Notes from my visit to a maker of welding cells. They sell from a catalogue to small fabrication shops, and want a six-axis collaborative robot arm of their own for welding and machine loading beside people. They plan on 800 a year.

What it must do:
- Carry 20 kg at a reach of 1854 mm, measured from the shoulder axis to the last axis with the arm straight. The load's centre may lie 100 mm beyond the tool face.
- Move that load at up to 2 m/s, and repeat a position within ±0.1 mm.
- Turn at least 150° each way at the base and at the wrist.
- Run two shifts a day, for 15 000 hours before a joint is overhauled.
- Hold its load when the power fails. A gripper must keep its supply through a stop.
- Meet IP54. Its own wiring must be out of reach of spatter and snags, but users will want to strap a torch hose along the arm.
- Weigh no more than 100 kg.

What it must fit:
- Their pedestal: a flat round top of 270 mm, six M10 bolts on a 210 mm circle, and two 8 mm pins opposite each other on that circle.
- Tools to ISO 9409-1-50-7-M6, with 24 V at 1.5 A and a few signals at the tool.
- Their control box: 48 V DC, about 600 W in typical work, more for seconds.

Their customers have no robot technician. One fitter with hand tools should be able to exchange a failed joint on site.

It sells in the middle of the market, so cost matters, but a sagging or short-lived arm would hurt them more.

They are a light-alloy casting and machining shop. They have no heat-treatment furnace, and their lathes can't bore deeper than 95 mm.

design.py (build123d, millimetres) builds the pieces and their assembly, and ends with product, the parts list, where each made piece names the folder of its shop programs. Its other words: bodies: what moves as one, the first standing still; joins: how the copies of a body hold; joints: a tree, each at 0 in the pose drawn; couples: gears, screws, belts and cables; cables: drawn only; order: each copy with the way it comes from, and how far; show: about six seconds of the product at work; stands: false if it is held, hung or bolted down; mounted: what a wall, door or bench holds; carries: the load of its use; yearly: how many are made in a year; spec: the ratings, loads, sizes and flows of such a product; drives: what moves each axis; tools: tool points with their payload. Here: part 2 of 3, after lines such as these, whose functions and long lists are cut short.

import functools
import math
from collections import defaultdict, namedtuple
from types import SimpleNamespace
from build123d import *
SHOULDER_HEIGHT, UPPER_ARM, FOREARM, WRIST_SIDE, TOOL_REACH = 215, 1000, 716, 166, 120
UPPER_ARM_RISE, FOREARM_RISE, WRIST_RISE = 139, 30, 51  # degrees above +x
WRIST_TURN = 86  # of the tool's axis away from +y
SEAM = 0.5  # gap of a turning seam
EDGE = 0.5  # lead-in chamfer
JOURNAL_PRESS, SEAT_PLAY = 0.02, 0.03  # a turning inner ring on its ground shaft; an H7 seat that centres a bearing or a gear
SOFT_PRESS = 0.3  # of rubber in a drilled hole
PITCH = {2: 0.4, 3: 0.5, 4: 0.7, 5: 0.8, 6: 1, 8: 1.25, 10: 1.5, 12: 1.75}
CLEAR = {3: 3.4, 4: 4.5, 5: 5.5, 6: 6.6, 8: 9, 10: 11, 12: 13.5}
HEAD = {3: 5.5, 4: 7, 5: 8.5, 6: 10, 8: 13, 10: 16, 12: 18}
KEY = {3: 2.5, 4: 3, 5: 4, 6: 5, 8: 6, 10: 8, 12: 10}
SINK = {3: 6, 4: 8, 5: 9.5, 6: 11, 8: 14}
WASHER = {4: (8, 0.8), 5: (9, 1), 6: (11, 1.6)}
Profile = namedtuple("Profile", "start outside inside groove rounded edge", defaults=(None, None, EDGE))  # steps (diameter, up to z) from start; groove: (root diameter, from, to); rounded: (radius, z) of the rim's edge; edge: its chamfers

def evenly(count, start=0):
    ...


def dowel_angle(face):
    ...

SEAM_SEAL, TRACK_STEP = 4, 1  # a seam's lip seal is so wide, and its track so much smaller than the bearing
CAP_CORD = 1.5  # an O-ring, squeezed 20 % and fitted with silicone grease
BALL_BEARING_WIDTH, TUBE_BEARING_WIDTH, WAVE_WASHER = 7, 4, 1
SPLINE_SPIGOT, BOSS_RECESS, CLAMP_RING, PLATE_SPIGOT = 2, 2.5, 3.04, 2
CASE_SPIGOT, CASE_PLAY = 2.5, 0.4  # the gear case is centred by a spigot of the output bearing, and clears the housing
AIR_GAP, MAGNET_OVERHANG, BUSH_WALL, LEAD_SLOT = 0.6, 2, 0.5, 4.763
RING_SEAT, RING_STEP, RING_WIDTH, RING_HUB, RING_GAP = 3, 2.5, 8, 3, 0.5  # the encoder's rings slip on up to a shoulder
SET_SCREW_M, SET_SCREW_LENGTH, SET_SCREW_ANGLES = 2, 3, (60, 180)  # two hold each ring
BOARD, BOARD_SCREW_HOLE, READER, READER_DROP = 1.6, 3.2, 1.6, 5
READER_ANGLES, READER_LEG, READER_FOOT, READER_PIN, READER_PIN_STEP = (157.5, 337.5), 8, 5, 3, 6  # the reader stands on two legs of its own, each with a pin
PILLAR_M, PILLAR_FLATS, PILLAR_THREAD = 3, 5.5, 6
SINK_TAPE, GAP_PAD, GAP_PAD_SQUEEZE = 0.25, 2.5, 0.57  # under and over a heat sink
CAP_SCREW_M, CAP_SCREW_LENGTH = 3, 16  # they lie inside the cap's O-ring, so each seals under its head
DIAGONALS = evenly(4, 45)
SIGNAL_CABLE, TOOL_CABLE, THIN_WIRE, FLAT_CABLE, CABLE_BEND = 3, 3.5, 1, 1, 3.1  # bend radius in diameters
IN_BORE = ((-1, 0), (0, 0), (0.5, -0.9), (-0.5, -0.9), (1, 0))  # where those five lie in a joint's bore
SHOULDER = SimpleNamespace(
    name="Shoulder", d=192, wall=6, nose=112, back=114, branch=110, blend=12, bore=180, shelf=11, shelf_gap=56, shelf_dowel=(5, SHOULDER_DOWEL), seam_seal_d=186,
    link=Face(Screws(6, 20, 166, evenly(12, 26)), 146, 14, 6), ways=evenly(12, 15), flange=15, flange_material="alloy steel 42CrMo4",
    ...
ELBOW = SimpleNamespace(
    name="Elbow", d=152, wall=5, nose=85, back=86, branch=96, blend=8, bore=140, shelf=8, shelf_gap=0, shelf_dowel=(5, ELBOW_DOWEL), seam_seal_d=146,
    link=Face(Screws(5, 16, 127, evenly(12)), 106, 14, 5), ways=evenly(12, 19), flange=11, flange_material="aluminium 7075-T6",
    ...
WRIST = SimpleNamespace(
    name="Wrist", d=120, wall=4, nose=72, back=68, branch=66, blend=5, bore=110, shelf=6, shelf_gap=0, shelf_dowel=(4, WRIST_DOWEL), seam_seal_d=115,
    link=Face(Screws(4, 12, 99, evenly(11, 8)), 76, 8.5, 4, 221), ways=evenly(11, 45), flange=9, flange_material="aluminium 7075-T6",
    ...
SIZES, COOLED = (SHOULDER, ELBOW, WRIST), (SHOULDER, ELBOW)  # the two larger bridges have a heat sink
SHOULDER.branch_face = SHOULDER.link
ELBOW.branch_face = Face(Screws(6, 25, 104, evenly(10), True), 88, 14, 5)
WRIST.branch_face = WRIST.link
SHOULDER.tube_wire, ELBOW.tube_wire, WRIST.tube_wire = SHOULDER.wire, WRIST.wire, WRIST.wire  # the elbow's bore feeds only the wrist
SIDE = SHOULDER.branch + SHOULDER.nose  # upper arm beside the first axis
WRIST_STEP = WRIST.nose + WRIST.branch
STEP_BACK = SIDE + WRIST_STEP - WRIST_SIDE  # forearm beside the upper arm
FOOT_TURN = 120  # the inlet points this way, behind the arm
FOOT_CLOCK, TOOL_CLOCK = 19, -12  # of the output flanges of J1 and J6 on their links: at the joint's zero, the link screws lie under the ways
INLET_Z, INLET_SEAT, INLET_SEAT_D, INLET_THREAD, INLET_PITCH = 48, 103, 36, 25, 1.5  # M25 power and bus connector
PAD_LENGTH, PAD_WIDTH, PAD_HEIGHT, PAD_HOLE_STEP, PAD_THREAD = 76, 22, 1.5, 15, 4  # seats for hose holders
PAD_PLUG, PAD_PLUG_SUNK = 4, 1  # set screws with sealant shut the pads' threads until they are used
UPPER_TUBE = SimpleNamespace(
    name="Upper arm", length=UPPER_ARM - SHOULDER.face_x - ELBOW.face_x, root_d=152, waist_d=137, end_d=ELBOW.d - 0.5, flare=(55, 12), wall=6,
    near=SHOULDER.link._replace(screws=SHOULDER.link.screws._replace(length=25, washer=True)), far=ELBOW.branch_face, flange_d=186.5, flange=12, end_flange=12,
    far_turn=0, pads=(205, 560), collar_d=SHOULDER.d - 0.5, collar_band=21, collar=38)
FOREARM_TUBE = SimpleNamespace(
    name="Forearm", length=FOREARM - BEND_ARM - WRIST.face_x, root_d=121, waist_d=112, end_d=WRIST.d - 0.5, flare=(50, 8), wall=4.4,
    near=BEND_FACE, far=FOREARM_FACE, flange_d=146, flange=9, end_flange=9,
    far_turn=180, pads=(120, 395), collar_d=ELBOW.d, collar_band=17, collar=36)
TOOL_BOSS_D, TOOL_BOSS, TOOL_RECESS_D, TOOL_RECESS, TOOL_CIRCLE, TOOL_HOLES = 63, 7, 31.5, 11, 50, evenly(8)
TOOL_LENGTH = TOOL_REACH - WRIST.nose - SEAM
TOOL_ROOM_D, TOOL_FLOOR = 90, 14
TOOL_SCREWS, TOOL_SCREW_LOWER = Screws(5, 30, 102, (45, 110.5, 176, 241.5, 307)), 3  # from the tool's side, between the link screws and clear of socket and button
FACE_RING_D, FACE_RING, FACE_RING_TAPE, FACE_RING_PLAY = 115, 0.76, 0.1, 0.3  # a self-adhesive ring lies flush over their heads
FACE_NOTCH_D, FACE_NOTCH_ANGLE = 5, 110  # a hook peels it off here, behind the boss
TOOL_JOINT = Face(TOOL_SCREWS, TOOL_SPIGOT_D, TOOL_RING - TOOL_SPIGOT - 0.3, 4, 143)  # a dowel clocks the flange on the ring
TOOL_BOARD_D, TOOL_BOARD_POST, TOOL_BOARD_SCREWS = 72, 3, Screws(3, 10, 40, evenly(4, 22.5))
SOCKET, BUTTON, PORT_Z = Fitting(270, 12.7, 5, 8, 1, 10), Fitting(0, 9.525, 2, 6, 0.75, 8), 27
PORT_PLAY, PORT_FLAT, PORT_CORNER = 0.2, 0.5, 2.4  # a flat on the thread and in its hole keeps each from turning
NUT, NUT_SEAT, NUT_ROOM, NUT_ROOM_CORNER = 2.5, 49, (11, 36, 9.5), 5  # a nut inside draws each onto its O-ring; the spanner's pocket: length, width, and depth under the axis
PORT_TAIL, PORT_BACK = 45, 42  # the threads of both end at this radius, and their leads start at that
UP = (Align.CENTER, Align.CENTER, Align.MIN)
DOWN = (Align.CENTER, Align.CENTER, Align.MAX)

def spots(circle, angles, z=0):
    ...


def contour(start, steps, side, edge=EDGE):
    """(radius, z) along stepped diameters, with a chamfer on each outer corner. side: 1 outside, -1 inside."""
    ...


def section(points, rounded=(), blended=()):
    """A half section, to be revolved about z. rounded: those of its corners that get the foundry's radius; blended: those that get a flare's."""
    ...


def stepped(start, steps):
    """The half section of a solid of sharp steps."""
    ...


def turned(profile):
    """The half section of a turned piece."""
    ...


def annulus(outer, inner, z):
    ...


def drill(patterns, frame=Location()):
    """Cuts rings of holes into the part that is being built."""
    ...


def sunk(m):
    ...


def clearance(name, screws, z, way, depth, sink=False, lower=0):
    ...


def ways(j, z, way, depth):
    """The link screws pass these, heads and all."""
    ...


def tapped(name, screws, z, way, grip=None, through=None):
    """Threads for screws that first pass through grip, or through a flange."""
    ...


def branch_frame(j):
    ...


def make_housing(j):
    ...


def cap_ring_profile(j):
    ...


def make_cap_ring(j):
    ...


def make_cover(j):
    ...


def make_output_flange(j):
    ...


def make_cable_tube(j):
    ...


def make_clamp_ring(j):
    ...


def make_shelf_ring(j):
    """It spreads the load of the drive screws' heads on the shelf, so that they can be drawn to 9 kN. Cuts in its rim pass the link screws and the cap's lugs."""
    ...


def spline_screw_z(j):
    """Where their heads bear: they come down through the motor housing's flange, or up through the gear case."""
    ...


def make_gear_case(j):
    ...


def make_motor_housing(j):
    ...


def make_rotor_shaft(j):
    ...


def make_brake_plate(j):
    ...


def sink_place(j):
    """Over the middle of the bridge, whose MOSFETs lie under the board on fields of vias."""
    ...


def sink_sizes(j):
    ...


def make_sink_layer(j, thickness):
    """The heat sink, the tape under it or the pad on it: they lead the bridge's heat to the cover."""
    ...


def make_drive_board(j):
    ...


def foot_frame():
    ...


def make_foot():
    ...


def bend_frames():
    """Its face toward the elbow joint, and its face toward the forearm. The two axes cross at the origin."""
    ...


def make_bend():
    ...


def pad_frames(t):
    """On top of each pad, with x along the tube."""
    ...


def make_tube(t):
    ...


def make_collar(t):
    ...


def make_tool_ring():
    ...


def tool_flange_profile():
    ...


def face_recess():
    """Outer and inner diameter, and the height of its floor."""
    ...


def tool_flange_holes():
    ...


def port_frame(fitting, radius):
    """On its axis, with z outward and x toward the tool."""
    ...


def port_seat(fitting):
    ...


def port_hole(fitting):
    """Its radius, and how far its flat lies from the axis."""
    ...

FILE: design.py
def make_tool_flange():
    length, width, depth = NUT_ROOM
    with BuildPart() as flange:
        revolve(turned(tool_flange_profile()), Axis.Z)
        extrude(annulus(*face_recess()), amount=-FACE_RING - FACE_RING_TAPE, mode=Mode.SUBTRACT)
        drill(tool_flange_holes())
        for fitting in (SOCKET, BUTTON):
            with BuildSketch(Plane.XY.offset(-PORT_Z - depth)):
                with PolarLocations(NUT_SEAT - length / 2, 1, fitting.angle):
                    RectangleRounded(length, width, NUT_ROOM_CORNER)
            extrude(amount=PORT_Z + depth, mode=Mode.SUBTRACT)
            with Locations(port_frame(fitting, port_seat(fitting))):
                Cylinder(fitting.recess_d / 2, fitting.recess + 1, align=UP, mode=Mode.SUBTRACT)
            radius, flat = port_hole(fitting)
            with BuildSketch(Plane(port_frame(fitting, NUT_SEAT))) as hole:
                Circle(radius)
                with Locations((flat + radius, 0)):
                    Rectangle(2 * radius, 2 * radius, mode=Mode.SUBTRACT)
                fillet(hole.edges().filter_by(GeomType.LINE).vertices(), PORT_CORNER)
            extrude(amount=port_seat(fitting) - NUT_SEAT, mode=Mode.SUBTRACT)
    return flange.part


def face_ring_bore():
    return TOOL_BOSS_D + 2 * FACE_RING_PLAY


def make_face_ring():
    with BuildPart() as ring:
        extrude(annulus(FACE_RING_D, face_ring_bore(), 0), amount=FACE_RING)
        with Locations(spots(face_ring_bore(), (FACE_NOTCH_ANGLE,))):
            Hole(FACE_NOTCH_D / 2)
    return ring.part


def make_tool_board():
    with BuildPart() as board:
        Cylinder(TOOL_BOARD_D / 2, BOARD, align=UP)
        with Locations(spots(TOOL_BOARD_SCREWS.circle, TOOL_BOARD_SCREWS.angles)):
            Hole(BOARD_SCREW_HOLE / 2)
    return board.part


# ================================================================ bought parts
@functools.cache
def make_screw(m, length):
    with BuildPart() as screw:
        revolve(section([(0, -length), (0.4 * m, -length), (m / 2, 0.1 * m - length), (m / 2, 0), (HEAD[m] / 2, 0), (HEAD[m] / 2, 0.9 * m), (0.45 * HEAD[m], m), (0, m)]), Axis.Z)
        with BuildSketch(Plane.XY.offset(m)):
            RegularPolygon(KEY[m] / 2, 6, major_radius=False)
        extrude(amount=-0.55 * m, mode=Mode.SUBTRACT)
    return screw.part


def make_washer_screw(m, length):
    d, thickness = WASHER[m]
    with BuildPart() as screw:
        Cylinder(d / 2, thickness, align=UP)
        with Locations((0, 0, thickness)):
            add(make_screw(m, length))
    return screw.part


def make_set_screw(m, length):
    with BuildPart() as screw:
        Cylinder(m / 2, length, align=DOWN)
        chamfer(screw.edges().filter_by(GeomType.CIRCLE), 0.1 * m)
        with BuildSketch():
            RegularPolygon(m / 4, 6, major_radius=False)
        extrude(amount=-m / 2, mode=Mode.SUBTRACT)
    return screw.part


def dowel_length(d):
    return {4: 10, 5: 12, 6: 16}[d]


def make_dowel(d):
    with BuildPart() as dowel:
        Cylinder(d / 2, dowel_length(d), align=UP)
        chamfer(dowel.edges().filter_by(GeomType.CIRCLE), d / 10)
    return dowel.part


def make_o_ring(bore, cord):
    with BuildPart() as ring:
        Torus((bore + cord) / 2, cord / 2)
    return ring.part


def cap_ring_bore(j):
    return math.floor(cap_ring_profile(j).groove[0] * 2) / 2


def roller_ring(j, inner):
    """One ring of the crossed roller bearing, with its vee track. The outer ring stands 1 further in."""
    r, mid, vee = j.roller_circle / 2, j.bearing_z + j.bearing_width / 2 + 0.5, j.roller / math.sqrt(2)
    way, far, low = (-1, j.bearing_bore / 2, j.bearing_z) if inner else (1, j.bore / 2, j.bearing_z + 1)
    near, high, c = r + way * 0.5, low + j.bearing_width, way * EDGE
    return section([(near, low), (far - c, low), (far, low + EDGE), (far, high - EDGE), (far - c, high), (near, high), (near, mid + vee - 0.5), (r + way * vee, mid), (near, mid - vee + 0.5)])


def make_bearing_inner_ring(j):
    with BuildPart() as ring:
        revolve(roller_ring(j, True), Axis.Z)
        drill([clearance("", j.bearing_screws, j.bearing_z + j.bearing_width, -1, j.bearing_width, sink=True)])
    return ring.part


def outer_ring_screws(j):
    """Those that have their threads in it."""
    return [] if j.screwed_up else [j.case_screws] if j.screwed_down else [j.housing_screws, j.case_screws]


def make_bearing_outer_ring(j):
    with BuildPart() as ring:
        revolve(roller_ring(j, False), Axis.Z)
        revolve(turned(Profile(j.case_z - 1, [(j.case_pilot, j.case_z + CASE_SPIGOT)], [(j.roller_circle + 1, j.case_z + CASE_SPIGOT)])), Axis.Z)
        drill([ways(j, j.case_z, -1, j.bearing_width), *(tapped("", s, j.case_z, -1, through=j.bearing_width) for s in outer_ring_screws(j))])
        if j.screwed_up:
            drill([clearance("", j.case_screws, j.case_z - j.bearing_width, 1, j.bearing_width, sink=True)])
    return ring.part


def roller_count(j):
    return 2 * int(math.pi * j.roller_circle / j.roller / 2.3)


def make_bearing_rollers(j):
    count = roller_count(j)
    with BuildPart() as rollers:
        with Locations((0, 0, j.bearing_z + j.bearing_width / 2 + 0.5)):
            Torus(j.roller_circle / 2, j.roller / 6)  # the spacers between them
            with Locations([Rot(0, 0, 360 * k / count) * Location((j.roller_circle / 2, 0, 0), (0, 45 if k % 2 else -45, 0)) for k in range(count)]):
                Cylinder(j.roller / 2 - 0.05, j.roller - 0.5)
    return rollers.part


def make_circular_spline(j):
    low, high = j.spline_z - SPLINE_SPIGOT, j.motor_z + SPLINE_SPIGOT
    with BuildPart() as ring:
        revolve(turned(Profile(low, [(j.spline_pilot, j.spline_z), (j.spline_d, j.motor_z), (j.spline_pilot, high)], [(j.pitch_d + 0.2, high)])), Axis.Z)
        drill([clearance("", j.spline_screws, j.spline_z, 1, j.spline_width), *[ways(j, j.spline_z, 1, j.spline_width)] * j.wide_gear])
    return ring.part


def make_flexspline(j):
    r, t, low, boss = j.pitch_d / 2 - 0.2, 0.012 * j.pitch_d, j.cup_z + BOSS_RECESS + 1, j.boss_d / 2
    with BuildPart() as cup:
        revolve(section([(j.boss_bore / 2, j.cup_z), (boss - EDGE, j.cup_z), (boss, j.cup_z + EDGE), (boss, low), (r - 3 * t, low), (r - t / 2, low + 2.5 * t),
                         (r - t / 2, j.spline_z - t), (r, j.spline_z), (r, j.motor_z), (r - 1.5 * t, j.motor_z), (r - 1.5 * t, low + 3 * t), (r - 3.5 * t, low + t),
                         (boss, low + t), (boss, j.cup_z + j.boss), (j.boss_bore / 2, j.cup_z + j.boss)]), Axis.Z)
        drill([clearance("", j.cup_screws, j.cup_z, 1, j.boss)])
    return cup.part


def make_wave_generator(j):
    low, high, ball, track = j.spline_z + 0.3, j.motor_z - 0.3, 0.07 * j.pitch_d, 0.41 * j.pitch_d
    with BuildPart() as plug:
        revolve(turned(Profile(low, [(0.95 * j.pitch_d, high)], [(j.shaft_bore, j.shaft_z), (j.journal + 0.02, high)])), Axis.Z)
        extrude(annulus(2 * track + 0.8 * ball, 2 * track - 0.8 * ball, high), amount=(low - high) / 2, mode=Mode.SUBTRACT)
        with Locations(spots(2 * track, evenly(23), (low + high) / 2)):
            Sphere(ball / 2)
        drill([clearance("", j.wave_screws, low, 1, j.spline_width)])
    return plug.part


def make_stator_stack(j):
    with BuildPart() as stack:
        extrude(annulus(j.stator_d, j.gap_d, j.stack_z), amount=j.stack)
        with BuildSketch(Plane.XY.offset(j.stack_z)):
            with PolarLocations(j.gap_d / 2, j.slots):
                Rectangle(2.4, 1.2)
        extrude(amount=j.stack, mode=Mode.SUBTRACT)
    return stack.part


def make_stator_windings(j):
    outer, inner = j.stator_d - 2 * j.rim, j.gap_d + 2.6
    with BuildPart() as windings:
        for z, way in ((j.stack_z, -1), (j.stack_z + j.stack, 1)):
            extrude(annulus(outer, inner, z), amount=way * j.winding)
            with BuildSketch(Plane.XY.offset(z + way * j.winding / 4)):
                with PolarLocations((outer + inner) / 4, j.slots):
                    Rectangle((outer - inner) / 2 + 2, 1.2)
            extrude(amount=way * j.winding, mode=Mode.SUBTRACT)
    return windings.part


def make_magnet_ring(j):
    outer, low, length = j.gap_d - 2 * AIR_GAP, j.stack_z - MAGNET_OVERHANG, j.stack + 2 * MAGNET_OVERHANG
    with BuildPart() as rotor:
        extrude(annulus(outer, j.rotor_bore, low), amount=length)
        with BuildSketch(Plane.XY.offset(low)):
            with PolarLocations(outer / 2, j.poles):
                Rectangle((outer - j.rotor_bore) / 2, 0.5)
        extrude(amount=length, mode=Mode.SUBTRACT)
    return rotor.part


def ball_ring(bore, outer, width, inner):
    split = bore + 0.3 * (outer - bore)
    big, small = (split, bore) if inner else (outer, split + 0.4)
    with BuildPart() as ring:
        extrude(annulus(big, small, 0), amount=width)
        chamfer(ring.edges().filter_by(GeomType.CIRCLE).sort_by(SortBy.RADIUS)[:2] if inner else ring.edges().filter_by(GeomType.CIRCLE).sort_by(SortBy.RADIUS)[2:], 0.3)
        if not inner:
            for z in (0, width - 0.4):
                extrude(annulus(outer - 0.3 * (outer - bore), small, z), amount=0.4, mode=Mode.SUBTRACT)
    return ring.part


def make_rotor_bearing_ring(j, inner):
    return ball_ring(j.shaft_d, j.ball_d, BALL_BEARING_WIDTH, inner)


def make_tube_bearing_ring(j, inner):
    return ball_ring(j.tube_seat, j.tube_bearing_d, TUBE_BEARING_WIDTH, inner)


def make_lip_seal(bore, outer, w):
    r, h = bore / 2, (outer - bore) / 2
    case = [(0.6, 0), (0.93, 0), (1, 0.1), (1, 0.9), (0.93, 1), (0.76, 1), (0.72, 0.95), (0.72, 0.28)]
    lip = [(0.3, 0.28), (0.25, 0.42), (0.4, 0.62), (0.36, 0.88), (0.3, 0.95), (0.23, 0.95), (0, 0.72), (0.205, 0.28), (0.22, 0.08)]
    with BuildPart() as seal:  # the lip faces down: to the gear's grease, or to the dirt at a seam
        revolve(section([(r + a * h, (1 - b) * w) for a, b in case] + [(r + a * w, (1 - b) * w) for a, b in lip]), Axis.Z)
    return seal.part


def make_wave_washer(j):
    with BuildPart() as washer:
        extrude(annulus(j.ball_d - 0.4, j.ball_d - 5, 0), amount=WAVE_WASHER)
    return washer.part


def brake_disc_room(j):
    return j.brake_screws.circle - 2 * j.brake_screws.m, j.brake_z + 2, j.brake_z + 4.5


def make_brake_body(j):
    d, low, high = brake_disc_room(j)
    top = j.brake_z + j.brake
    with BuildPart() as body:  # pressure plate, armature and coil
        revolve(turned(Profile(j.brake_z, [(j.brake_d, top)], [(j.brake_seat + 7, low), (d + 1, high), (j.brake_seat + 7, top)], groove=(j.brake_d - 2, low, high))), Axis.Z)
        drill([clearance("", j.brake_screws, j.brake_z, 1, j.brake)])
    return body.part


def make_brake_disc(j):
    d, low, high = brake_disc_room(j)
    with BuildPart() as disc:  # only the hub is pressed on; the disc floats on its spline
        revolve(stepped(j.brake_z + 1, [(j.brake_seat + 5, low + 0.15), (d, high - 0.15), (j.brake_seat + 5, high + 5)]), Axis.Z)
        with BuildSketch(Plane.XY.offset(j.brake_z)):
            Circle(j.brake_seat / 2)
            Rectangle(j.shaft_d, j.flats, mode=Mode.INTERSECT)
        extrude(amount=j.brake, mode=Mode.SUBTRACT)
    return disc.part


def set_screw_frames(j, ring):
    """Where the tips bear on an encoder ring's seat, with z outward."""
    bore, _, z = j.ring_screws[ring]
    return [Rot(0, 0, angle) * Location(((bore - SEAT_PLAY) / 2, 0, z), (0, 90, 0)) for angle in SET_SCREW_ANGLES]


def make_encoder_ring(j, ring):
    """The output's ring lies in a step of the motor's, and its hub stands through the reader."""
    bore, wall, _ = j.ring_screws[ring]
    top, step_d = j.reader_z - RING_GAP, j.ring_seat + 2 * RING_STEP
    profiles = {"motor": Profile(j.ring_z, [(bore + 2 * wall, top)], [(bore, j.shaft_end), (step_d, top)]),
                "output": Profile(j.shaft_end + RING_GAP, [(step_d - 2 * RING_GAP, top), (bore + 2 * wall, j.tube_end)], [(bore, j.tube_end)])}
    start, outside, inside, *_ = profiles[ring]
    with BuildPart() as part:
        revolve(section(contour(start, outside, 1, 0) + contour(start, inside, -1, 0)[::-1]), Axis.Z)
        with Locations(set_screw_frames(j, ring)):
            Cylinder(SET_SCREW_M / 2, 2 * wall + 1, mode=Mode.SUBTRACT)
    return part.part


def make_encoder_reader(j):
    height = j.reader_z + READER - j.brake_z
    with BuildPart() as reader:
        with BuildSketch(Plane.XY.offset(j.reader_z)):
            Circle(j.ring_seat / 2 + 11)
            Rectangle(j.pillar_circle, READER_LEG - 1, rotation=READER_ANGLES[0])
            Circle(j.tube_ring_seat / 2 + RING_HUB + RING_GAP, mode=Mode.SUBTRACT)
        extrude(amount=READER)
        with Locations(spots(j.pillar_circle, j.reader_pins, j.brake_z)):
            Cylinder(READER_PIN, READER_FOOT, align=UP)
            Cylinder(READER_PIN / 2, READER_PIN + 1, align=DOWN)
        with Locations(spots(j.pillar_circle, READER_ANGLES, j.brake_z)):
            Cylinder(READER_LEG / 2, height, align=UP)
            Cylinder(CLEAR[3] / 2, height, align=UP, mode=Mode.SUBTRACT)
        with Locations(spots(j.pillar_circle, READER_ANGLES, j.brake_z + READER_FOOT)):
            Cylinder(SINK[3] / 2, height, align=UP, mode=Mode.SUBTRACT)
        with Locations((0, -j.ring_seat / 2 - 7, j.reader_z + READER)):  # its socket
            Box(12, 4.5, 3, align=UP)
    return reader.part


def make_pillar(j):
    undercut = 1.5 * PITCH[PILLAR_M]
    with BuildPart() as pillar:
        Cylinder(0.59 * PILLAR_FLATS, j.pillar, align=UP)
        chamfer(pillar.edges().filter_by(GeomType.CIRCLE), 0.08 * PILLAR_FLATS)
        with BuildSketch():
            RegularPolygon(PILLAR_FLATS / 2, 6, major_radius=False, rotation=30)
        extrude(amount=j.pillar, mode=Mode.INTERSECT)
        with Locations((0, 0, j.pillar)):
            Cylinder(PILLAR_M / 2, PILLAR_THREAD, align=DOWN, mode=Mode.SUBTRACT)
        Cylinder(PILLAR_M / 2 - 0.65 * PITCH[PILLAR_M], undercut, align=DOWN)
        with Locations((0, 0, -undercut)):
            Cylinder(PILLAR_M / 2, PILLAR_THREAD - undercut, align=DOWN)
        chamfer(pillar.edges().group_by(Axis.Z)[0], 0.6 * PITCH[PILLAR_M])
    return pillar.part


def wire_sizes(wire):
    return wire, wire, SIGNAL_CABLE, SIGNAL_CABLE, wire


def make_grommet(j):
    with BuildPart() as grommet:
        revolve(turned(Profile(-1.5, [(j.board_hole + 4, 0), (j.board_hole, BOARD), (j.board_hole + 4, BOARD + 1.5)], [(j.tube_bore, BOARD + 1.5)])), Axis.Z)
        with BuildSketch():  # the web grips the five wires, so that their twist doesn't reach the plugs
            Circle(j.board_hole / 2)
            for (x, y), d in zip(IN_BORE, wire_sizes(j.tube_wire)):
                with Locations((x * j.lay, y * j.lay)):
                    Circle(d / 2, mode=Mode.SUBTRACT)
        extrude(amount=-1.5)
    return grommet.part


def make_lead_bush(j):
    with BuildPart() as bush:
        extrude(annulus(j.lead_hole + SOFT_PRESS, j.lead_hole - 2 * BUSH_WALL, 0), amount=j.plate - PLATE_SPIGOT)
    return bush.part


def make_spacer():
    with BuildPart() as spacer:
        extrude(annulus(6, 3.2, 0), amount=TOOL_BOARD_POST)
    return spacer.part


def make_inlet():
    with BuildPart() as inlet:
        revolve(stepped(-12, [(INLET_THREAD, 0), (30, 6), (26, 14), (27, 28)]), Axis.Z)
        with Locations((0, 0, 28)):
            Hole(11, 14)
        with Locations(spots(13, evenly(4), 14) + [(0, 0, 14)]):
            Cylinder(1.5, 10, align=UP)
        with Locations(spots(16, evenly(8, 22.5), 14)):
            Cylinder(0.5, 8, align=UP)
    return inlet.part


def fitting_body(fitting, front):
    """Tail, thread with its flat, and the steps in front of the seat."""
    back, tail = PORT_BACK - port_seat(fitting), PORT_TAIL - port_seat(fitting)
    with BuildPart() as body:
        revolve(stepped(back, [(fitting.thread - 2, tail), (fitting.thread, 0), *front]), Axis.Z)
        with Locations((fitting.thread - PORT_FLAT, 0, 0)):
            Box(fitting.thread, fitting.thread, -back, align=DOWN, mode=Mode.SUBTRACT)
    return body.part


def make_tool_socket():
    with BuildPart() as socket:
        add(fitting_body(SOCKET, [(10.5, 4)]))
        with Locations((0, 0, 4)):
            Hole(3.5, 1)
        with Locations(spots(4.4, evenly(7), 4) + [(0, 0, 4)]):
            Hole(0.4, 5)
    return socket.part


def make_button():
    return fitting_body(BUTTON, [(9, 1.5), (5, 2)])


def make_panel_nut(fitting):
    with BuildPart() as nut:
        with BuildSketch():
            RegularPolygon(fitting.nut / 2, 6, major_radius=False)
            Circle(fitting.thread / 2, mode=Mode.SUBTRACT)
        extrude(amount=NUT)
    return nut.part


# ================================================================ where each copy stands
def heading(degrees):
    return Vector(math.cos(math.radians(degrees)), 0, math.sin(math.radians(degrees)))


def frame(origin, x, z):
    return Location(Plane(origin, x_dir=x, z_dir=z))


def at(place, *point):
    return [round(v, 3) for v in (place * Pos(*point)).position]


def toward(place, *direction):
    return [round(v, 5) for v in (place * Pos(*direction)).position - place.position]


ACROSS, UPRIGHT, TURNED_OVER = Vector(0, 1, 0), Vector(0, 0, 1), Rot(0, 180, 0)
ALONG_UPPER, ALONG_FORE, ALONG_WRIST = heading(UPPER_ARM_RISE), heading(FOREARM_RISE), heading(WRIST_RISE)
ALONG_TOOL = ACROSS.rotate(Axis((0, 0, 0), ALONG_WRIST), -WRIST_TURN)
SHOULDER_POINT = Vector(0, SIDE, SHOULDER_HEIGHT)
ELBOW_POINT = SHOULDER_POINT + ALONG_UPPER * UPPER_ARM
BEND_POINT = ELBOW_POINT - ACROSS * STEP_BACK
WRIST_POINTS = [BEND_POINT + ALONG_FORE * FOREARM]
WRIST_POINTS += [WRIST_POINTS[0] + ACROSS * WRIST_STEP, WRIST_POINTS[0] + (ACROSS + ALONG_WRIST) * WRIST_STEP]


def housing_frame(j, centre, branch, cap):
    return frame(centre - cap * j.nose, branch, cap)


HOUSINGS = [housing_frame(SHOULDER, Vector(0, 0, SHOULDER_HEIGHT), ACROSS, UPRIGHT), housing_frame(SHOULDER, SHOULDER_POINT, ALONG_UPPER, ACROSS),
            housing_frame(ELBOW, ELBOW_POINT, -ALONG_UPPER, ACROSS), housing_frame(WRIST, WRIST_POINTS[0], -ALONG_FORE, -ACROSS),
            housing_frame(WRIST, WRIST_POINTS[1], -ACROSS, -ALONG_WRIST), housing_frame(WRIST, WRIST_POINTS[2], -ALONG_WRIST, -ALONG_TOOL)]
FOOT = Rot(0, 0, FOOT_TURN)
BEND = frame(BEND_POINT, ALONG_FORE, ACROSS)
TOOL = HOUSINGS[5] * Pos(0, 0, -SEAM) * Rot(0, 0, 180)
UPPER = HOUSINGS[1] * branch_frame(SHOULDER)
FORE = BEND * bend_frames()[1]
# The face of the link on which each joint's output flange lies
LINK_FACES = [FOOT * foot_frame() * Rot(0, 0, FOOT_CLOCK), HOUSINGS[0] * branch_frame(SHOULDER), BEND * bend_frames()[0],
              HOUSINGS[4] * branch_frame(WRIST), HOUSINGS[5] * branch_frame(WRIST), TOOL * Rot(0, 0, TOOL_CLOCK)]
AXES = [SimpleNamespace(name=name, j=j, housing=housing, output=face * Pos(0, 0, SEAM), case=case, link=link, rotor=f"{name} rotor")
        for (name, j, case, link), housing, face in zip(
            [("J1", SHOULDER, "shoulder", "base"), ("J2", SHOULDER, "upper arm", "shoulder"), ("J3", ELBOW, "upper arm", "forearm"),
             ("J4", WRIST, "forearm", "wrist 1"), ("J5", WRIST, "wrist 1", "wrist 2"), ("J6", WRIST, "wrist 2", "tool")], HOUSINGS, LINK_FACES)]

PLACES, BODIES, JOINS, PIECES, WASHER_SCREWS = defaultdict(list), defaultdict(list, base=[]), [], {}, {}


def put(piece, place, body):
    PLACES[piece].append(place)
    BODIES[body].append(f"{piece}-{len(PLACES[piece])}")
    return BODIES[body][-1]


def put_screws(screws, place, z, body, way=-1, name=None):
    """A ring of screws whose heads bear on z, with the shanks pointing along way."""
    if screws.washer:
        name = f"Washer screw M{screws.m}x{screws.length}"
        WASHER_SCREWS[name] = screws
    elif not name:
        name = f"Screw M{screws.m}x{screws.length}"
        PIECES[name] = {"bought": f"ISO4762 M{screws.m}x{screws.length}", "finish": "stainless steel" if screws.m == 3 else "blackened steel"}
    return [put(name, place * Pos(p) * (TURNED_OVER if way > 0 else Pos()), body) for p in spots(screws.circle, screws.angles, z)]


def put_dowel(face, place, link, body):
    name = f"Dowel {face.dowel}"
    PIECES[name] = {"bought": f"ISO2338 {face.dowel}x{dowel_length(face.dowel)}"}
    dowel = put(name, place * Pos(spots(face.screws.circle, dowel_angle(face), -0.6 * dowel_length(face.dowel))[0]), body)
    JOINS.append([dowel, link, "press"])
    return step(dowel, place, 1, 15)


def step(copies, place=None, way=1, travel=0):
    """One step of the assembly: the copies come along the z of that place."""
    copies = copies if isinstance(copies, list) else [copies]
    return {"put": copies, "from": toward(place, 0, 0, way), "travel": round(travel)} if place else {"put": copies}


def group(name, steps, place, way, travel):
    return [{"group": name, "steps": steps}, step(f"@{name}", place, way, travel)]

def build_drive(a, link):
    """The steps that build a joint's cartridge on the bench and screw it, closed, to its link. The wave generator goes into the cup with the brake open and the rotor turning."""
    j, h, o, n = a.j, a.housing, a.output, a.j.name
    fixed = lambda piece, z=0: put(f"{n} {piece}", h * Pos(0, 0, z), a.case)
    spinning = lambda piece, z=0: put(f"{n} {piece}", h * Pos(0, 0, z), a.rotor)
    driven = lambda piece, z=0: put(f"{n} {piece}", o * Pos(0, 0, z), a.link)
    far = j.length

    a.flange, tube = driven("output flange"), driven("cable tube")

    shaft, a.magnets, tube_seal = spinning("rotor shaft"), spinning("magnet ring"), spinning("tube seal", j.tube_seal_z)
    front, rear = ([spinning("rotor bearing inner ring", z), fixed("rotor bearing outer ring", z)] for z in (j.front_z, j.plate_z))
    rotor = [step(shaft), step(a.magnets, h, 1, 100), step(front, h, -1, 35), step(rear, h, 1, 50)]

    case, a.stator, seal = fixed("motor housing"), [fixed("stator stack"), fixed("stator windings")], fixed("shaft seal", j.seal_z)
    a.wave, brake, plate = spinning("wave generator"), [fixed("brake body"), spinning("brake disc")], fixed("brake plate")
    bush = put(f"{n} lead bush", h * Pos(-j.lead_circle / 2, 0, j.plate_z + PLATE_SPIGOT), a.case)
    motor = [step(case), step(a.stator, h, 1, 70), step(seal, h, -1, 20), *group(f"{a.name} rotor", rotor, h, 1, 120),
             step(fixed("wave washer", j.plate_z + BALL_BEARING_WIDTH), h, 1, 50), step(plate, h, 1, 60), step(bush, h, 1, 15),
             step(put_screws(j.plate_screws, h, j.brake_z, a.case), h, 1, 60),
             step(brake, h, 1, 50), step(put_screws(j.brake_screws, h, j.brake_z + j.brake, a.case), h, 1, 50),
             step(a.wave, h, -1, 25), step(put_screws(j.wave_screws, h, j.spline_z + 0.3, a.rotor, 1), h, -1, 30)]

    spline, gear_case = fixed("circular spline"), fixed("gear case")
    if j.screwed_down:
        gear = [step(gear_case, h, 1, far), step(put_screws(j.case_screws, h, j.spline_z - sunk(j.case_screws.m), a.case), h, 1, far), step(spline, h, 1, far),
                *group(f"{a.name} motor", motor, h, 1, far), step(put_screws(j.spline_screws, h, spline_screw_z(j), a.case), h, 1, far)]
    else:
        motor += [step(spline, h, -1, 35), step(gear_case, h, -1, 20), step(put_screws(j.spline_screws, h, spline_screw_z(j), a.case, 1), h, -1, 70)]
        seat, way = (j.case_z - j.bearing_width + sunk(j.case_screws.m), 1) if j.screwed_up else (j.shelf_z, -1)
        gear = [*group(f"{a.name} motor", motor, h, 1, far), step(put_screws(j.case_screws, h, seat, a.case, way), h, -way, far)]

    bearing = [driven("output bearing inner ring"), fixed("output bearing rollers"), fixed("output bearing outer ring")]
    a.cup = driven("flexspline")
    steady = [driven("tube bearing inner ring", j.shaft_end - TUBE_BEARING_WIDTH), spinning("tube bearing outer ring", j.shaft_end - TUBE_BEARING_WIDTH)]
    encoder = []  # with the reader off and four set screws loose, both rings lift off by hand, and free brake and motor
    for ring, place, body in (("motor", h, a.rotor), ("output", o, a.link)):
        encoder += [step(put(f"{n} {ring} encoder ring", place, body), h, 1, 15),
                    *(step(put("Ring screw", place * tip * Pos(0, 0, SET_SCREW_LENGTH), body), place * tip, 1, RING_WIDTH + 2) for tip in set_screw_frames(j, ring))]
    JOINS.extend([[tube, a.flange, "press"], [a.magnets, shaft, "glue"], [front[0], shaft, "press"], [rear[0], shaft, "press"], [front[1], case, "glue"],
                  [a.stator[0], case, "glue"], [seal, case, "press"], [tube_seal, shaft, "press"], [brake[1], shaft, "press"], [steady[1], shaft, "glue"],
                  [bush, plate, "press"], [rear[1], plate, "glue"]])  # the rear bearing is bonded under the wave washer's preload, and then bears the gear's thrust
    cartridge = [step(a.flange), step(tube, o, 1, 40),
                 step(bearing, o, 1, far), step(put_screws(j.bearing_screws, o, j.bearing_z + j.bearing_width - sunk(j.bearing_screws.m), a.link), o, 1, far),
                 step(a.cup, o, 1, far), step(driven("clamp ring", j.cup_z + j.boss), o, 1, far),
                 step(put_screws(j.cup_screws, o, j.cup_z + j.boss + CLAMP_RING, a.link), o, 1, far),
                 *gear, put_dowel(j.shelf_face, h * Pos(0, 0, j.shelf_z), case if j.wide_gear else gear_case, a.case), step(tube_seal, h, 1, 25), step(steady, h, 1, 25),
                 *encoder, step(fixed("encoder reader"), h, 1, 45), step(put_screws(j.reader_screws, h, j.brake_z + READER_FOOT, a.case), h, 1, 50),
                 step([put(f"{n} pillar", h * Pos(p), a.case) for p in spots(j.pillar_circle, DIAGONALS, j.brake_z)], h, 1, 50)]
    return [put_dowel(j.link, o * Pos(0, 0, -SEAM), link, a.link), *group(f"{a.name} cartridge", cartridge, o, 1, 20),
            step(put_screws(j.link.screws, o, j.bearing_z - sunk(j.link.screws.m), a.link), o, 1, far)]


def seal_housing(a):
    """A housing, with the seam's lip seal pressed into its nose and packed with grease."""
    seal = put(f"{a.j.name} seam ring", a.housing, a.case)
    JOINS.append([seal, a.shell, "press"])
    return [step(a.shell), step(seal, a.housing, -1, 10)]


def close_joint(a):
    """The steps that follow once the drive is in its housing."""
    j, h, n = a.j, a.housing, a.j.name
    fixed = lambda piece, z=0: put(f"{n} {piece}", h * Pos(0, 0, z), a.case)
    seat, spread = j.shelf_z + j.shelf, []
    if j is ELBOW:  # the heads bear on a steel ring
        spread, seat = [step(fixed("shelf ring", seat), h, 1, j.length)], seat + CLAMP_RING
    a.board, grommet = fixed("drive board", j.board_z), fixed("grommet", j.board_z)
    board = [step(a.board), step(grommet, h, 1, 10)]
    if j in COOLED:
        layers = [put(f"{n} {piece}", h * Pos(*sink_place(j), z), a.case) for piece, z in (("sink tape", j.sink_z - SINK_TAPE), ("heat sink", j.sink_z), ("gap pad", j.sink_z + j.sink))]
        JOINS.extend([upper, lower, "glue"] for lower, upper in zip([a.board, *layers], layers))
        board += [step(layer, h, 1, 20) for layer in layers]
    ring, cover = fixed("cap ring"), fixed("cover", j.cover_z)
    JOINS.append([cover, ring, "glue"])
    cap = [step(ring), step(cover, h, 1, 10), step(fixed("cap seal", sum(cap_ring_profile(j).groove[1:]) / 2), h, -1, 10)]
    return [*spread, step(put_screws(j.housing_screws, h, seat, a.case), h, 1, j.length),
            *group(f"{a.name} board", board, h, 1, 40), step(put_screws(j.board_screws, h, j.board_z + BOARD, a.case), h, 1, 40),
            *group(f"{a.name} cap", cap, h, 1, 20), step(put_screws(j.cap_screws, h, j.length + j.cap - sunk(CAP_SCREW_M), a.case, name="Cap screw"), h, 1, 25)]


def build_tube(t, place, a, link):
    """A tube with the next joint's housing at its far end, screwed from inside with a long driver, and then to the link before it."""
    tube, collar = put(f"{t.name} tube", place, a.case), put(f"{t.name} collar", place, a.case)
    end = a.housing * branch_frame(a.j)
    plugs = [step([put("Pad plug", place * pad * Pos(k * PAD_HOLE_STEP, 0, -PAD_PLUG_SUNK), a.case) for k in (-1, 0, 1)], place * pad, 1, 10) for pad in pad_frames(t)]
    steps = [*seal_housing(a), put_dowel(t.far, end, a.shell, a.case),
             *group(f"{t.name} with collar", [step(tube), *plugs, step(collar, place, 1, t.length + 20)], end, 1, 20),
             step(put_screws(t.far.screws, end, t.end_flange, a.case), end, 1, t.length + 20)]
    return [put_dowel(t.near, place, link, a.case), *group(t.name, steps, place, 1, 20),
            {**step(put_screws(t.near.screws, place, t.flange, a.case), place, 1, 40), "aside": {collar: toward(place, 0, 0, t.length / 2)}}]


def build_tool():
    """The flange, with socket, button and board in it, goes on last and comes off from outside."""
    flange, floor = put("Tool flange", TOOL, "tool"), TOOL_FLOOR - TOOL_LENGTH
    steps = [step(flange)]
    for fitting, piece, nut in ((SOCKET, "Tool socket", "Socket nut"), (BUTTON, "Teach button", "Button nut")):
        seat = TOOL * port_frame(fitting, port_seat(fitting))
        steps += [step(put(piece, seat, "tool"), seat, 1, 25), step(put(nut, TOOL * port_frame(fitting, NUT_SEAT - NUT), "tool"), seat, -1, 15)]
    steps += [step([put("Spacer", TOOL * Pos(p), "tool") for p in spots(TOOL_BOARD_SCREWS.circle, TOOL_BOARD_SCREWS.angles, floor)], TOOL, 1, 35),
              step(put("Tool board", TOOL * Pos(0, 0, floor + TOOL_BOARD_POST), "tool"), TOOL, 1, 35),
              step(put_screws(TOOL_BOARD_SCREWS, TOOL, floor + TOOL_BOARD_POST + BOARD, "tool"), TOOL, 1, 35),
              put_dowel(TOOL_JOINT, TOOL * Pos(0, 0, -TOOL_JOINT.flange), flange, "tool")]
    cover = put("Face ring", TOOL * Pos(0, 0, TOOL_BOSS - TOOL_LENGTH), "tool")
    JOINS.append([cover, flange, "glue"])
    return [*group("Tool end", steps, TOOL, -1, 20),
            step(put_screws(TOOL_SCREWS, TOOL, face_recess()[2] + sunk(TOOL_SCREWS.m) + TOOL_SCREW_LOWER, "tool", 1), TOOL, -1, 50), step(cover, TOOL, -1, 15)]


J1, J2, J3, J4, J5, J6 = AXES
INLET = FOOT * Location((INLET_SEAT, 0, INLET_Z), (0, 90, 0))
for a in AXES:
    a.shell = put(f"{a.j.name} housing", a.housing, a.case)
foot, bend, tool_ring = put("Foot", FOOT, "base"), put("Elbow bend", BEND, "forearm"), put("Tool ring", TOOL, "tool")
ORDER = [step(foot), step(put("Inlet", INLET, "base"), INLET, 1, 40)]
for a, link in ((J1, foot), (J2, J1.shell)):
    ORDER += [*build_drive(a, link), *group(f"{a.name} housing", seal_housing(a), a.housing, 1, a.j.length + 20), *close_joint(a)]
ORDER += build_tube(UPPER_TUBE, UPPER, J3, J2.shell)
ORDER += [*group("J3 drive", [step(bend), *build_drive(J3, bend)], J3.housing, -1, ELBOW.length + 20), *close_joint(J3)]
ORDER += build_tube(FOREARM_TUBE, FORE, J4, bend)
for a, link, steps in ((J4, J5.shell, seal_housing(J5)), (J5, J6.shell, seal_housing(J6)), (J6, tool_ring, [step(tool_ring)])):
    ORDER += [*group(f"{a.name} drive", steps + build_drive(a, link), a.housing, -1, WRIST.length + 20), *close_joint(a)]
ORDER += build_tool()


def copies(piece, shape):
    return [place * shape for place in PLACES[piece]]


if __name__ == "__main__":
    assembly = Compound(children=[
        *copies("Foot", make_foot()),  # Foot
        *copies("Inlet", make_inlet()),  # Inlet
        *copies("Upper arm tube", make_tube(UPPER_TUBE)),  # Upper arm tube
        *copies("Upper arm collar", make_collar(UPPER_TUBE)),  # Upper arm collar
        *copies("Elbow bend", make_bend()),  # Elbow bend
        *copies("Forearm tube", make_tube(FOREARM_TUBE)),  # Forearm tube
        *copies("Forearm collar", make_collar(FOREARM_TUBE)),  # Forearm collar
        *copies("Tool ring", make_tool_ring()),  # Tool ring
        *copies("Tool flange", make_tool_flange()),  # Tool flange
        *copies("Tool board", make_tool_board()),  # Tool board
        *copies("Tool socket", make_tool_socket()),  # Tool socket
        *copies("Teach button", make_button()),  # Teach button
        *copies("Socket nut", make_panel_nut(SOCKET)),  # Socket nut
        *copies("Button nut", make_panel_nut(BUTTON)),  # Button nut
        *copies("Face ring", make_face_ring()),  # Face ring
        *copies("Spacer", make_spacer()),  # Spacer
        *copies("Pad plug", make_set_screw(PAD_THREAD, PAD_PLUG)),  # Pad plug
        *copies("Ring screw", make_set_screw(SET_SCREW_M, SET_SCREW_LENGTH)),  # Ring screw
        *copies("Cap screw", make_screw(CAP_SCREW_M, CAP_SCREW_LENGTH)),  # Cap screw
        *copies("Shoulder housing", make_housing(SHOULDER)),  # Shoulder housing
        *copies("Shoulder output flange", make_output_flange(SHOULDER)),  # Shoulder output flange
        *copies("Shoulder cable tube", make_cable_tube(SHOULDER)),  # Shoulder cable tube
        *copies("Shoulder seam ring", make_lip_seal(SHOULDER.track, SHOULDER.seam_seal_d, SEAM_SEAL)),  # Shoulder seam ring
        *copies("Shoulder rotor shaft", make_rotor_shaft(SHOULDER)),  # Shoulder rotor shaft
        *copies("Shoulder magnet ring", make_magnet_ring(SHOULDER)),  # Shoulder magnet ring
        *copies("Shoulder rotor bearing inner ring", make_rotor_bearing_ring(SHOULDER, inner=True)),  # Shoulder rotor bearing inner ring
        *copies("Shoulder rotor bearing outer ring", make_rotor_bearing_ring(SHOULDER, inner=False)),  # Shoulder rotor bearing outer ring
        *copies("Shoulder motor housing", make_motor_housing(SHOULDER)),  # Shoulder motor housing
        *copies("Shoulder stator stack", make_stator_stack(SHOULDER)),  # Shoulder stator stack
        *copies("Shoulder stator windings", make_stator_windings(SHOULDER)),  # Shoulder stator windings
        *copies("Shoulder shaft seal", make_lip_seal(SHOULDER.shaft_d, SHOULDER.seal_d, SHOULDER.seal_width)),  # Shoulder shaft seal
        *copies("Shoulder tube seal", make_lip_seal(SHOULDER.tube_seat, SHOULDER.tube_bearing_d, SHOULDER.tube_seal)),  # Shoulder tube seal
        *copies("Shoulder wave generator", make_wave_generator(SHOULDER)),  # Shoulder wave generator
        *copies("Shoulder brake body", make_brake_body(SHOULDER)),  # Shoulder brake body
        *copies("Shoulder brake disc", make_brake_disc(SHOULDER)),  # Shoulder brake disc
        *copies("Shoulder brake plate", make_brake_plate(SHOULDER)),  # Shoulder brake plate
        *copies("Shoulder lead bush", make_lead_bush(SHOULDER)),  # Shoulder lead bush
        *copies("Shoulder wave washer", make_wave_washer(SHOULDER)),  # Shoulder wave washer
        *copies("Shoulder circular spline", make_circular_spline(SHOULDER)),  # Shoulder circular spline
        *copies("Shoulder gear case", make_gear_case(SHOULDER)),  # Shoulder gear case
        *copies("Shoulder output bearing inner ring", make_bearing_inner_ring(SHOULDER)),  # Shoulder output bearing inner ring
        *copies("Shoulder output bearing rollers", make_bearing_rollers(SHOULDER)),  # Shoulder output bearing rollers
        *copies("Shoulder output bearing outer ring", make_bearing_outer_ring(SHOULDER)),  # Shoulder output bearing outer ring
        *copies("Shoulder flexspline", make_flexspline(SHOULDER)),  # Shoulder flexspline
        *copies("Shoulder tube bearing inner ring", make_tube_bearing_ring(SHOULDER, inner=True)),  # Shoulder tube bearing inner ring
        *copies("Shoulder tube bearing outer ring", make_tube_bearing_ring(SHOULDER, inner=False)),  # Shoulder tube bearing outer ring
        *copies("Shoulder motor encoder ring", make_encoder_ring(SHOULDER, "motor")),  # Shoulder motor encoder ring
        *copies("Shoulder output encoder ring", make_encoder_ring(SHOULDER, "output")),  # Shoulder output encoder ring
        *copies("Shoulder encoder reader", make_encoder_reader(SHOULDER)),  # Shoulder encoder reader
        *copies("Shoulder clamp ring", make_clamp_ring(SHOULDER)),  # Shoulder clamp ring
        *copies("Shoulder pillar", make_pillar(SHOULDER)),  # Shoulder pillar
        *copies("Shoulder drive board", make_drive_board(SHOULDER)),  # Shoulder drive board
        *copies("Shoulder grommet", make_grommet(SHOULDER)),  # Shoulder grommet
        *copies("Shoulder sink tape", make_sink_layer(SHOULDER, SINK_TAPE)),  # Shoulder sink tape
        *copies("Shoulder heat sink", make_sink_layer(SHOULDER, SHOULDER.sink)),  # Shoulder heat sink
        *copies("Shoulder gap pad", make_sink_layer(SHOULDER, GAP_PAD)),  # Shoulder gap pad
        *copies("Shoulder cap ring", make_cap_ring(SHOULDER)),  # Shoulder cap ring
        *copies("Shoulder cover", make_cover(SHOULDER)),  # Shoulder cover
        *copies("Shoulder cap seal", make_o_ring(cap_ring_bore(SHOULDER), CAP_CORD)),  # Shoulder cap seal
        *copies("Elbow housing", make_housing(ELBOW)),  # Elbow housing
        *copies("Elbow output flange", make_output_flange(ELBOW)),  # Elbow output flange
        *copies("Elbow cable tube", make_cable_tube(ELBOW)),  # Elbow cable tube
        *copies("Elbow seam ring", make_lip_seal(ELBOW.track, ELBOW.seam_seal_d, SEAM_SEAL)),  # Elbow seam ring
        *copies("Elbow rotor shaft", make_rotor_shaft(ELBOW)),  # Elbow rotor shaft
        *copies("Elbow magnet ring", make_magnet_ring(ELBOW)),  # Elbow magnet ring
        *copies("Elbow rotor bearing inner ring", make_rotor_bearing_ring(ELBOW, inner=True)),  # Elbow rotor bearing inner ring
        *copies("Elbow rotor bearing outer ring", make_rotor_bearing_ring(ELBOW, inner=False)),  # Elbow rotor bearing outer ring
        *copies("Elbow motor housing", make_motor_housing(ELBOW)),  # Elbow motor housing
        *copies("Elbow stator stack", make_stator_stack(ELBOW)),  # Elbow stator stack
        *copies("Elbow stator windings", make_stator_windings(ELBOW)),  # Elbow stator windings
        *copies("Elbow shaft seal", make_lip_seal(ELBOW.shaft_d, ELBOW.seal_d, ELBOW.seal_width)),  # Elbow shaft seal
        *copies("Elbow tube seal", make_lip_seal(ELBOW.tube_seat, ELBOW.tube_bearing_d, ELBOW.tube_seal)),  # Elbow tube seal
        *copies("Elbow wave generator", make_wave_generator(ELBOW)),  # Elbow wave generator
        *copies("Elbow brake body", make_brake_body(ELBOW)),  # Elbow brake body
        *copies("Elbow brake disc", make_brake_disc(ELBOW)),  # Elbow brake disc
        *copies("Elbow brake plate", make_brake_plate(ELBOW)),  # Elbow brake plate
        *copies("Elbow lead bush", make_lead_bush(ELBOW)),  # Elbow lead bush
        *copies("Elbow wave washer", make_wave_washer(ELBOW)),  # Elbow wave washer
        *copies("Elbow circular spline", make_circular_spline(ELBOW)),  # Elbow circular spline
        *copies("Elbow gear case", make_gear_case(ELBOW)),  # Elbow gear case
        *copies("Elbow output bearing inner ring", make_bearing_inner_ring(ELBOW)),  # Elbow output bearing inner ring
        *copies("Elbow output bearing rollers", make_bearing_rollers(ELBOW)),  # Elbow output bearing rollers
        *copies("Elbow output bearing outer ring", make_bearing_outer_ring(ELBOW)),  # Elbow output bearing outer ring
        *copies("Elbow flexspline", make_flexspline(ELBOW)),  # Elbow flexspline
        *copies("Elbow tube bearing inner ring", make_tube_bearing_ring(ELBOW, inner=True)),  # Elbow tube bearing inner ring
        *copies("Elbow tube bearing outer ring", make_tube_bearing_ring(ELBOW, inner=False)),  # Elbow tube bearing outer ring
        *copies("Elbow motor encoder ring", make_encoder_ring(ELBOW, "motor")),  # Elbow motor encoder ring
        *copies("Elbow output encoder ring", make_encoder_ring(ELBOW, "output")),  # Elbow output encoder ring
        *copies("Elbow encoder reader", make_encoder_reader(ELBOW)),  # Elbow encoder reader
        *copies("Elbow clamp ring", make_clamp_ring(ELBOW)),  # Elbow clamp ring
        *copies("Elbow shelf ring", make_shelf_ring(ELBOW)),  # Elbow shelf ring
        *copies("Elbow pillar", make_pillar(ELBOW)),  # Elbow pillar
        *copies("Elbow drive board", make_drive_board(ELBOW)),  # Elbow drive board
        *copies("Elbow grommet", make_grommet(ELBOW)),  # Elbow grommet
        *copies("Elbow sink tape", make_sink_layer(ELBOW, SINK_TAPE)),  # Elbow sink tape
        *copies("Elbow heat sink", make_sink_layer(ELBOW, ELBOW.sink)),  # Elbow heat sink
        *copies("Elbow gap pad", make_sink_layer(ELBOW, GAP_PAD)),  # Elbow gap pad
        *copies("Elbow cap ring", make_cap_ring(ELBOW)),  # Elbow cap ring
        *copies("Elbow cover", make_cover(ELBOW)),  # Elbow cover
        *copies("Elbow cap seal", make_o_ring(cap_ring_bore(ELBOW), CAP_CORD)),  # Elbow cap seal
        *copies("Wrist housing", make_housing(WRIST)),  # Wrist housing
        *copies("Wrist output flange", make_output_flange(WRIST)),  # Wrist output flange
        *copies("Wrist cable tube", make_cable_tube(WRIST)),  # Wrist cable tube
        *copies("Wrist seam ring", make_lip_seal(WRIST.track, WRIST.seam_seal_d, SEAM_SEAL)),  # Wrist seam ring
        *copies("Wrist rotor shaft", make_rotor_shaft(WRIST)),  # Wrist rotor shaft
        *copies("Wrist magnet ring", make_magnet_ring(WRIST)),  # Wrist magnet ring
        *copies("Wrist rotor bearing inner ring", make_rotor_bearing_ring(WRIST, inner=True)),  # Wrist rotor bearing inner ring
        *copies("Wrist rotor bearing outer ring", make_rotor_bearing_ring(WRIST, inner=False)),  # Wrist rotor bearing outer ring
        *copies("Wrist motor housing", make_motor_housing(WRIST)),  # Wrist motor housing
        *copies("Wrist stator stack", make_stator_stack(WRIST)),  # Wrist stator stack
        *copies("Wrist stator windings", make_stator_windings(WRIST)),  # Wrist stator windings
        *copies("Wrist shaft seal", make_lip_seal(WRIST.shaft_d, WRIST.seal_d, WRIST.seal_width)),  # Wrist shaft seal
        *copies("Wrist tube seal", make_lip_seal(WRIST.tube_seat, WRIST.tube_bearing_d, WRIST.tube_seal)),  # Wrist tube seal
        *copies("Wrist wave generator", make_wave_generator(WRIST)),  # Wrist wave generator
        *copies("Wrist brake body", make_brake_body(WRIST)),  # Wrist brake body
        *copies("Wrist brake disc", make_brake_disc(WRIST)),  # Wrist brake disc
        *copies("Wrist brake plate", make_brake_plate(WRIST)),  # Wrist brake plate
        *copies("Wrist lead bush", make_lead_bush(WRIST)),  # Wrist lead bush
        *copies("Wrist wave washer", make_wave_washer(WRIST)),  # Wrist wave washer
        *copies("Wrist circular spline", make_circular_spline(WRIST)),  # Wrist circular spline
        *copies("Wrist gear case", make_gear_case(WRIST)),  # Wrist gear case
        *copies("Wrist output bearing inner ring", make_bearing_inner_ring(WRIST)),  # Wrist output bearing inner ring
        *copies("Wrist output bearing rollers", make_bearing_rollers(WRIST)),  # Wrist output bearing rollers
        *copies("Wrist output bearing outer ring", make_bearing_outer_ring(WRIST)),  # Wrist output bearing outer ring
        *copies("Wrist flexspline", make_flexspline(WRIST)),  # Wrist flexspline
        *copies("Wrist tube bearing inner ring", make_tube_bearing_ring(WRIST, inner=True)),  # Wrist tube bearing inner ring
        *copies("Wrist tube bearing outer ring", make_tube_bearing_ring(WRIST, inner=False)),  # Wrist tube bearing outer ring
        *copies("Wrist motor encoder ring", make_encoder_ring(WRIST, "motor")),  # Wrist motor encoder ring
        *copies("Wrist output encoder ring", make_encoder_ring(WRIST, "output")),  # Wrist output encoder ring
        *copies("Wrist encoder reader", make_encoder_reader(WRIST)),  # Wrist encoder reader
        *copies("Wrist clamp ring", make_clamp_ring(WRIST)),  # Wrist clamp ring
        *copies("Wrist pillar", make_pillar(WRIST)),  # Wrist pillar
        *copies("Wrist drive board", make_drive_board(WRIST)),  # Wrist drive board
        *copies("Wrist grommet", make_grommet(WRIST)),  # Wrist grommet
        *copies("Wrist cap ring", make_cap_ring(WRIST)),  # Wrist cap ring
        *copies("Wrist cover", make_cover(WRIST)),  # Wrist cover
        *copies("Wrist cap seal", make_o_ring(cap_ring_bore(WRIST), CAP_CORD)),  # Wrist cap seal
        *copies("Dowel 4", make_dowel(4)),  # Dowel 4
        *copies("Dowel 5", make_dowel(5)),  # Dowel 5
        *copies("Dowel 6", make_dowel(6)),  # Dowel 6
        *copies("Screw M3x6", make_screw(3, 6)),  # Screw M3x6
        *copies("Screw M3x10", make_screw(3, 10)),  # Screw M3x10
        *copies("Screw M3x12", make_screw(3, 12)),  # Screw M3x12
        *copies("Screw M3x16", make_screw(3, 16)),  # Screw M3x16
        *copies("Screw M3x20", make_screw(3, 20)),  # Screw M3x20
        *copies("Screw M4x12", make_screw(4, 12)),  # Screw M4x12
        *copies("Screw M4x16", make_screw(4, 16)),  # Screw M4x16
        *copies("Screw M4x20", make_screw(4, 20)),  # Screw M4x20
        *copies("Screw M4x25", make_screw(4, 25)),  # Screw M4x25
        *copies("Screw M4x30", make_screw(4, 30)),  # Screw M4x30
        *copies("Screw M4x35", make_screw(4, 35)),  # Screw M4x35
        *copies("Screw M5x16", make_screw(5, 16)),  # Screw M5x16
        *copies("Screw M5x20", make_screw(5, 20)),  # Screw M5x20
        *copies("Screw M5x30", make_screw(5, 30)),  # Screw M5x30
        *copies("Screw M5x35", make_screw(5, 35)),  # Screw M5x35
        *copies("Screw M6x20", make_screw(6, 20)),  # Screw M6x20
        *copies("Screw M6x30", make_screw(6, 30)),  # Screw M6x30
        *copies("Screw M6x35", make_screw(6, 35)),  # Screw M6x35
        *copies("Screw M8x55", make_screw(8, 55)),  # Screw M8x55
        *copies("Screw M10x25", make_screw(10, 25)),  # Screw M10x25
        *copies("Screw M12x30", make_screw(12, 30)),  # Screw M12x30
        *copies("Washer screw M4x16", make_washer_screw(4, 16)),  # Washer screw M4x16
        *copies("Washer screw M4x20", make_washer_screw(4, 20)),  # Washer screw M4x20
        *copies("Washer screw M5x20", make_washer_screw(5, 20)),  # Washer screw M5x20
        *copies("Washer screw M6x25", make_washer_screw(6, 25)),  # Washer screw M6x25
    ])


# ================================================================ product
def made(name, material, finish, **more):
    PIECES[name] = {"folder": name.lower().replace(" ", "_"), "material": material, "finish": finish, **more}


def bought(name, what, material, finish, grams, **more):
    PIECES[name] = {"bought": what, "material": material, "finish": finish, "grams": round(grams, 1), **more}


def thread(male, d, pitch, start, end):
    return {"male": male, "d": d, "pitch": pitch, "from": list(start), "to": list(end)}


# Castings go to a heat treater for T6 before they are machined, as the shop has no furnace for it, and 42CrMo4 is bought quenched and tempered
WHITE, ORANGE, GREY, CAST, WROUGHT = "#f1f2f4 paint", "#f04a1c paint", "#7f8a9a plastic", "aluminium A356", "aluminium 6061-T6"
for name in ("Foot", "Elbow bend", "Upper arm tube", "Forearm tube"):
    made(name, CAST, WHITE)
for name in ("Upper arm collar", "Forearm collar"):
    made(name, "TPE", GREY)
for name in ("Tool ring", "Tool flange"):
    made(name, WROUGHT, "anodised aluminium")
made("Face ring", "aluminium 5052-H32", "anodised aluminium")
made("Elbow shelf ring", "steel C45", "blackened steel")
made("Tool board", "FR4", "green")
bought("Inlet", "circular connector M25, panel plug with O-ring, 4 power and 8 signal pins, earth pin on the shell, 60 V, 70 A", "brass", "nickel", 70, threads=[thread(True, INLET_THREAD, INLET_PITCH, (0, 0, 0), (0, 0, -12))])
for fitting, name, nut, what, material, finish, grams in (
        (SOCKET, "Tool socket", "Socket nut", "circular connector M8 A, 8 pins, panel, front mount with O-ring and flat, 30 V, 1.5 A", "brass", "dark grey plastic", 5),
        (BUTTON, "Teach button", "Button nut", "panel push button M6, sealed, with O-ring and flat, 24 V, 0.5 A", "stainless steel 304", "stainless steel", 3)):
    bought(name, what, material, finish, grams, threads=[thread(True, fitting.thread, fitting.pitch, (0, 0, 0), (0, 0, PORT_TAIL - port_seat(fitting)))])
    bought(nut, f"panel nut M{fitting.thread} x {fitting.pitch}, {fitting.nut} across flats, {NUT} thick", "brass", "nickel", 0.08 * fitting.nut,
           threads=[thread(False, fitting.thread, fitting.pitch, (0, 0, NUT), (0, 0, 0))])
bought("Cap screw", f"self-sealing socket cap screw M{CAP_SCREW_M} x {CAP_SCREW_LENGTH}, A2, with an O-ring in a groove under its head", "stainless steel 304", "stainless steel", 1.2,
       threads=[thread(True, CAP_SCREW_M, PITCH[CAP_SCREW_M], (0, 0, 0), (0, 0, -CAP_SCREW_LENGTH))])
PIECES["Pad plug"] = {"bought": f"ISO4026 M{PAD_THREAD}x{PAD_PLUG}", "finish": "blackened steel"}
PIECES["Ring screw"] = {"bought": f"ISO4026 M{SET_SCREW_M}x{SET_SCREW_LENGTH}", "finish": "blackened steel"}
bought("Spacer", f"spacer sleeve 3.2 x 6 x {TOOL_BOARD_POST}, brass", "brass", "brass", 0.5)
for name, s in WASHER_SCREWS.items():
    d, thickness = WASHER[s.m]
    bought(name, f"socket cap screw M{s.m} x {s.length}, 12.9, with a captive hardened washer {d} x {thickness}", "alloy steel", "blackened steel", 0.0062 * s.m ** 2 * (s.length + 2.5 * s.m),
           threads=[thread(True, s.m, PITCH[s.m], (0, 0, 0), (0, 0, thickness - s.length))])
for j in COOLED:
    length, width = sink_sizes(j)
    made(f"{j.name} heat sink", WROUGHT, "aluminium")
    bought(f"{j.name} sink tape", f"thermal adhesive tape {length} x {width} x {SINK_TAPE}, insulating, 1.5 W/m K", "acrylic on glass cloth", "white plastic", 0.0004 * length * width)
    bought(f"{j.name} gap pad", f"thermal gap pad {length} x {width} x {GAP_PAD}, soft, 6 W/m K, one side adhesive", "silicone", "blue rubber", 0.008 * length * width)
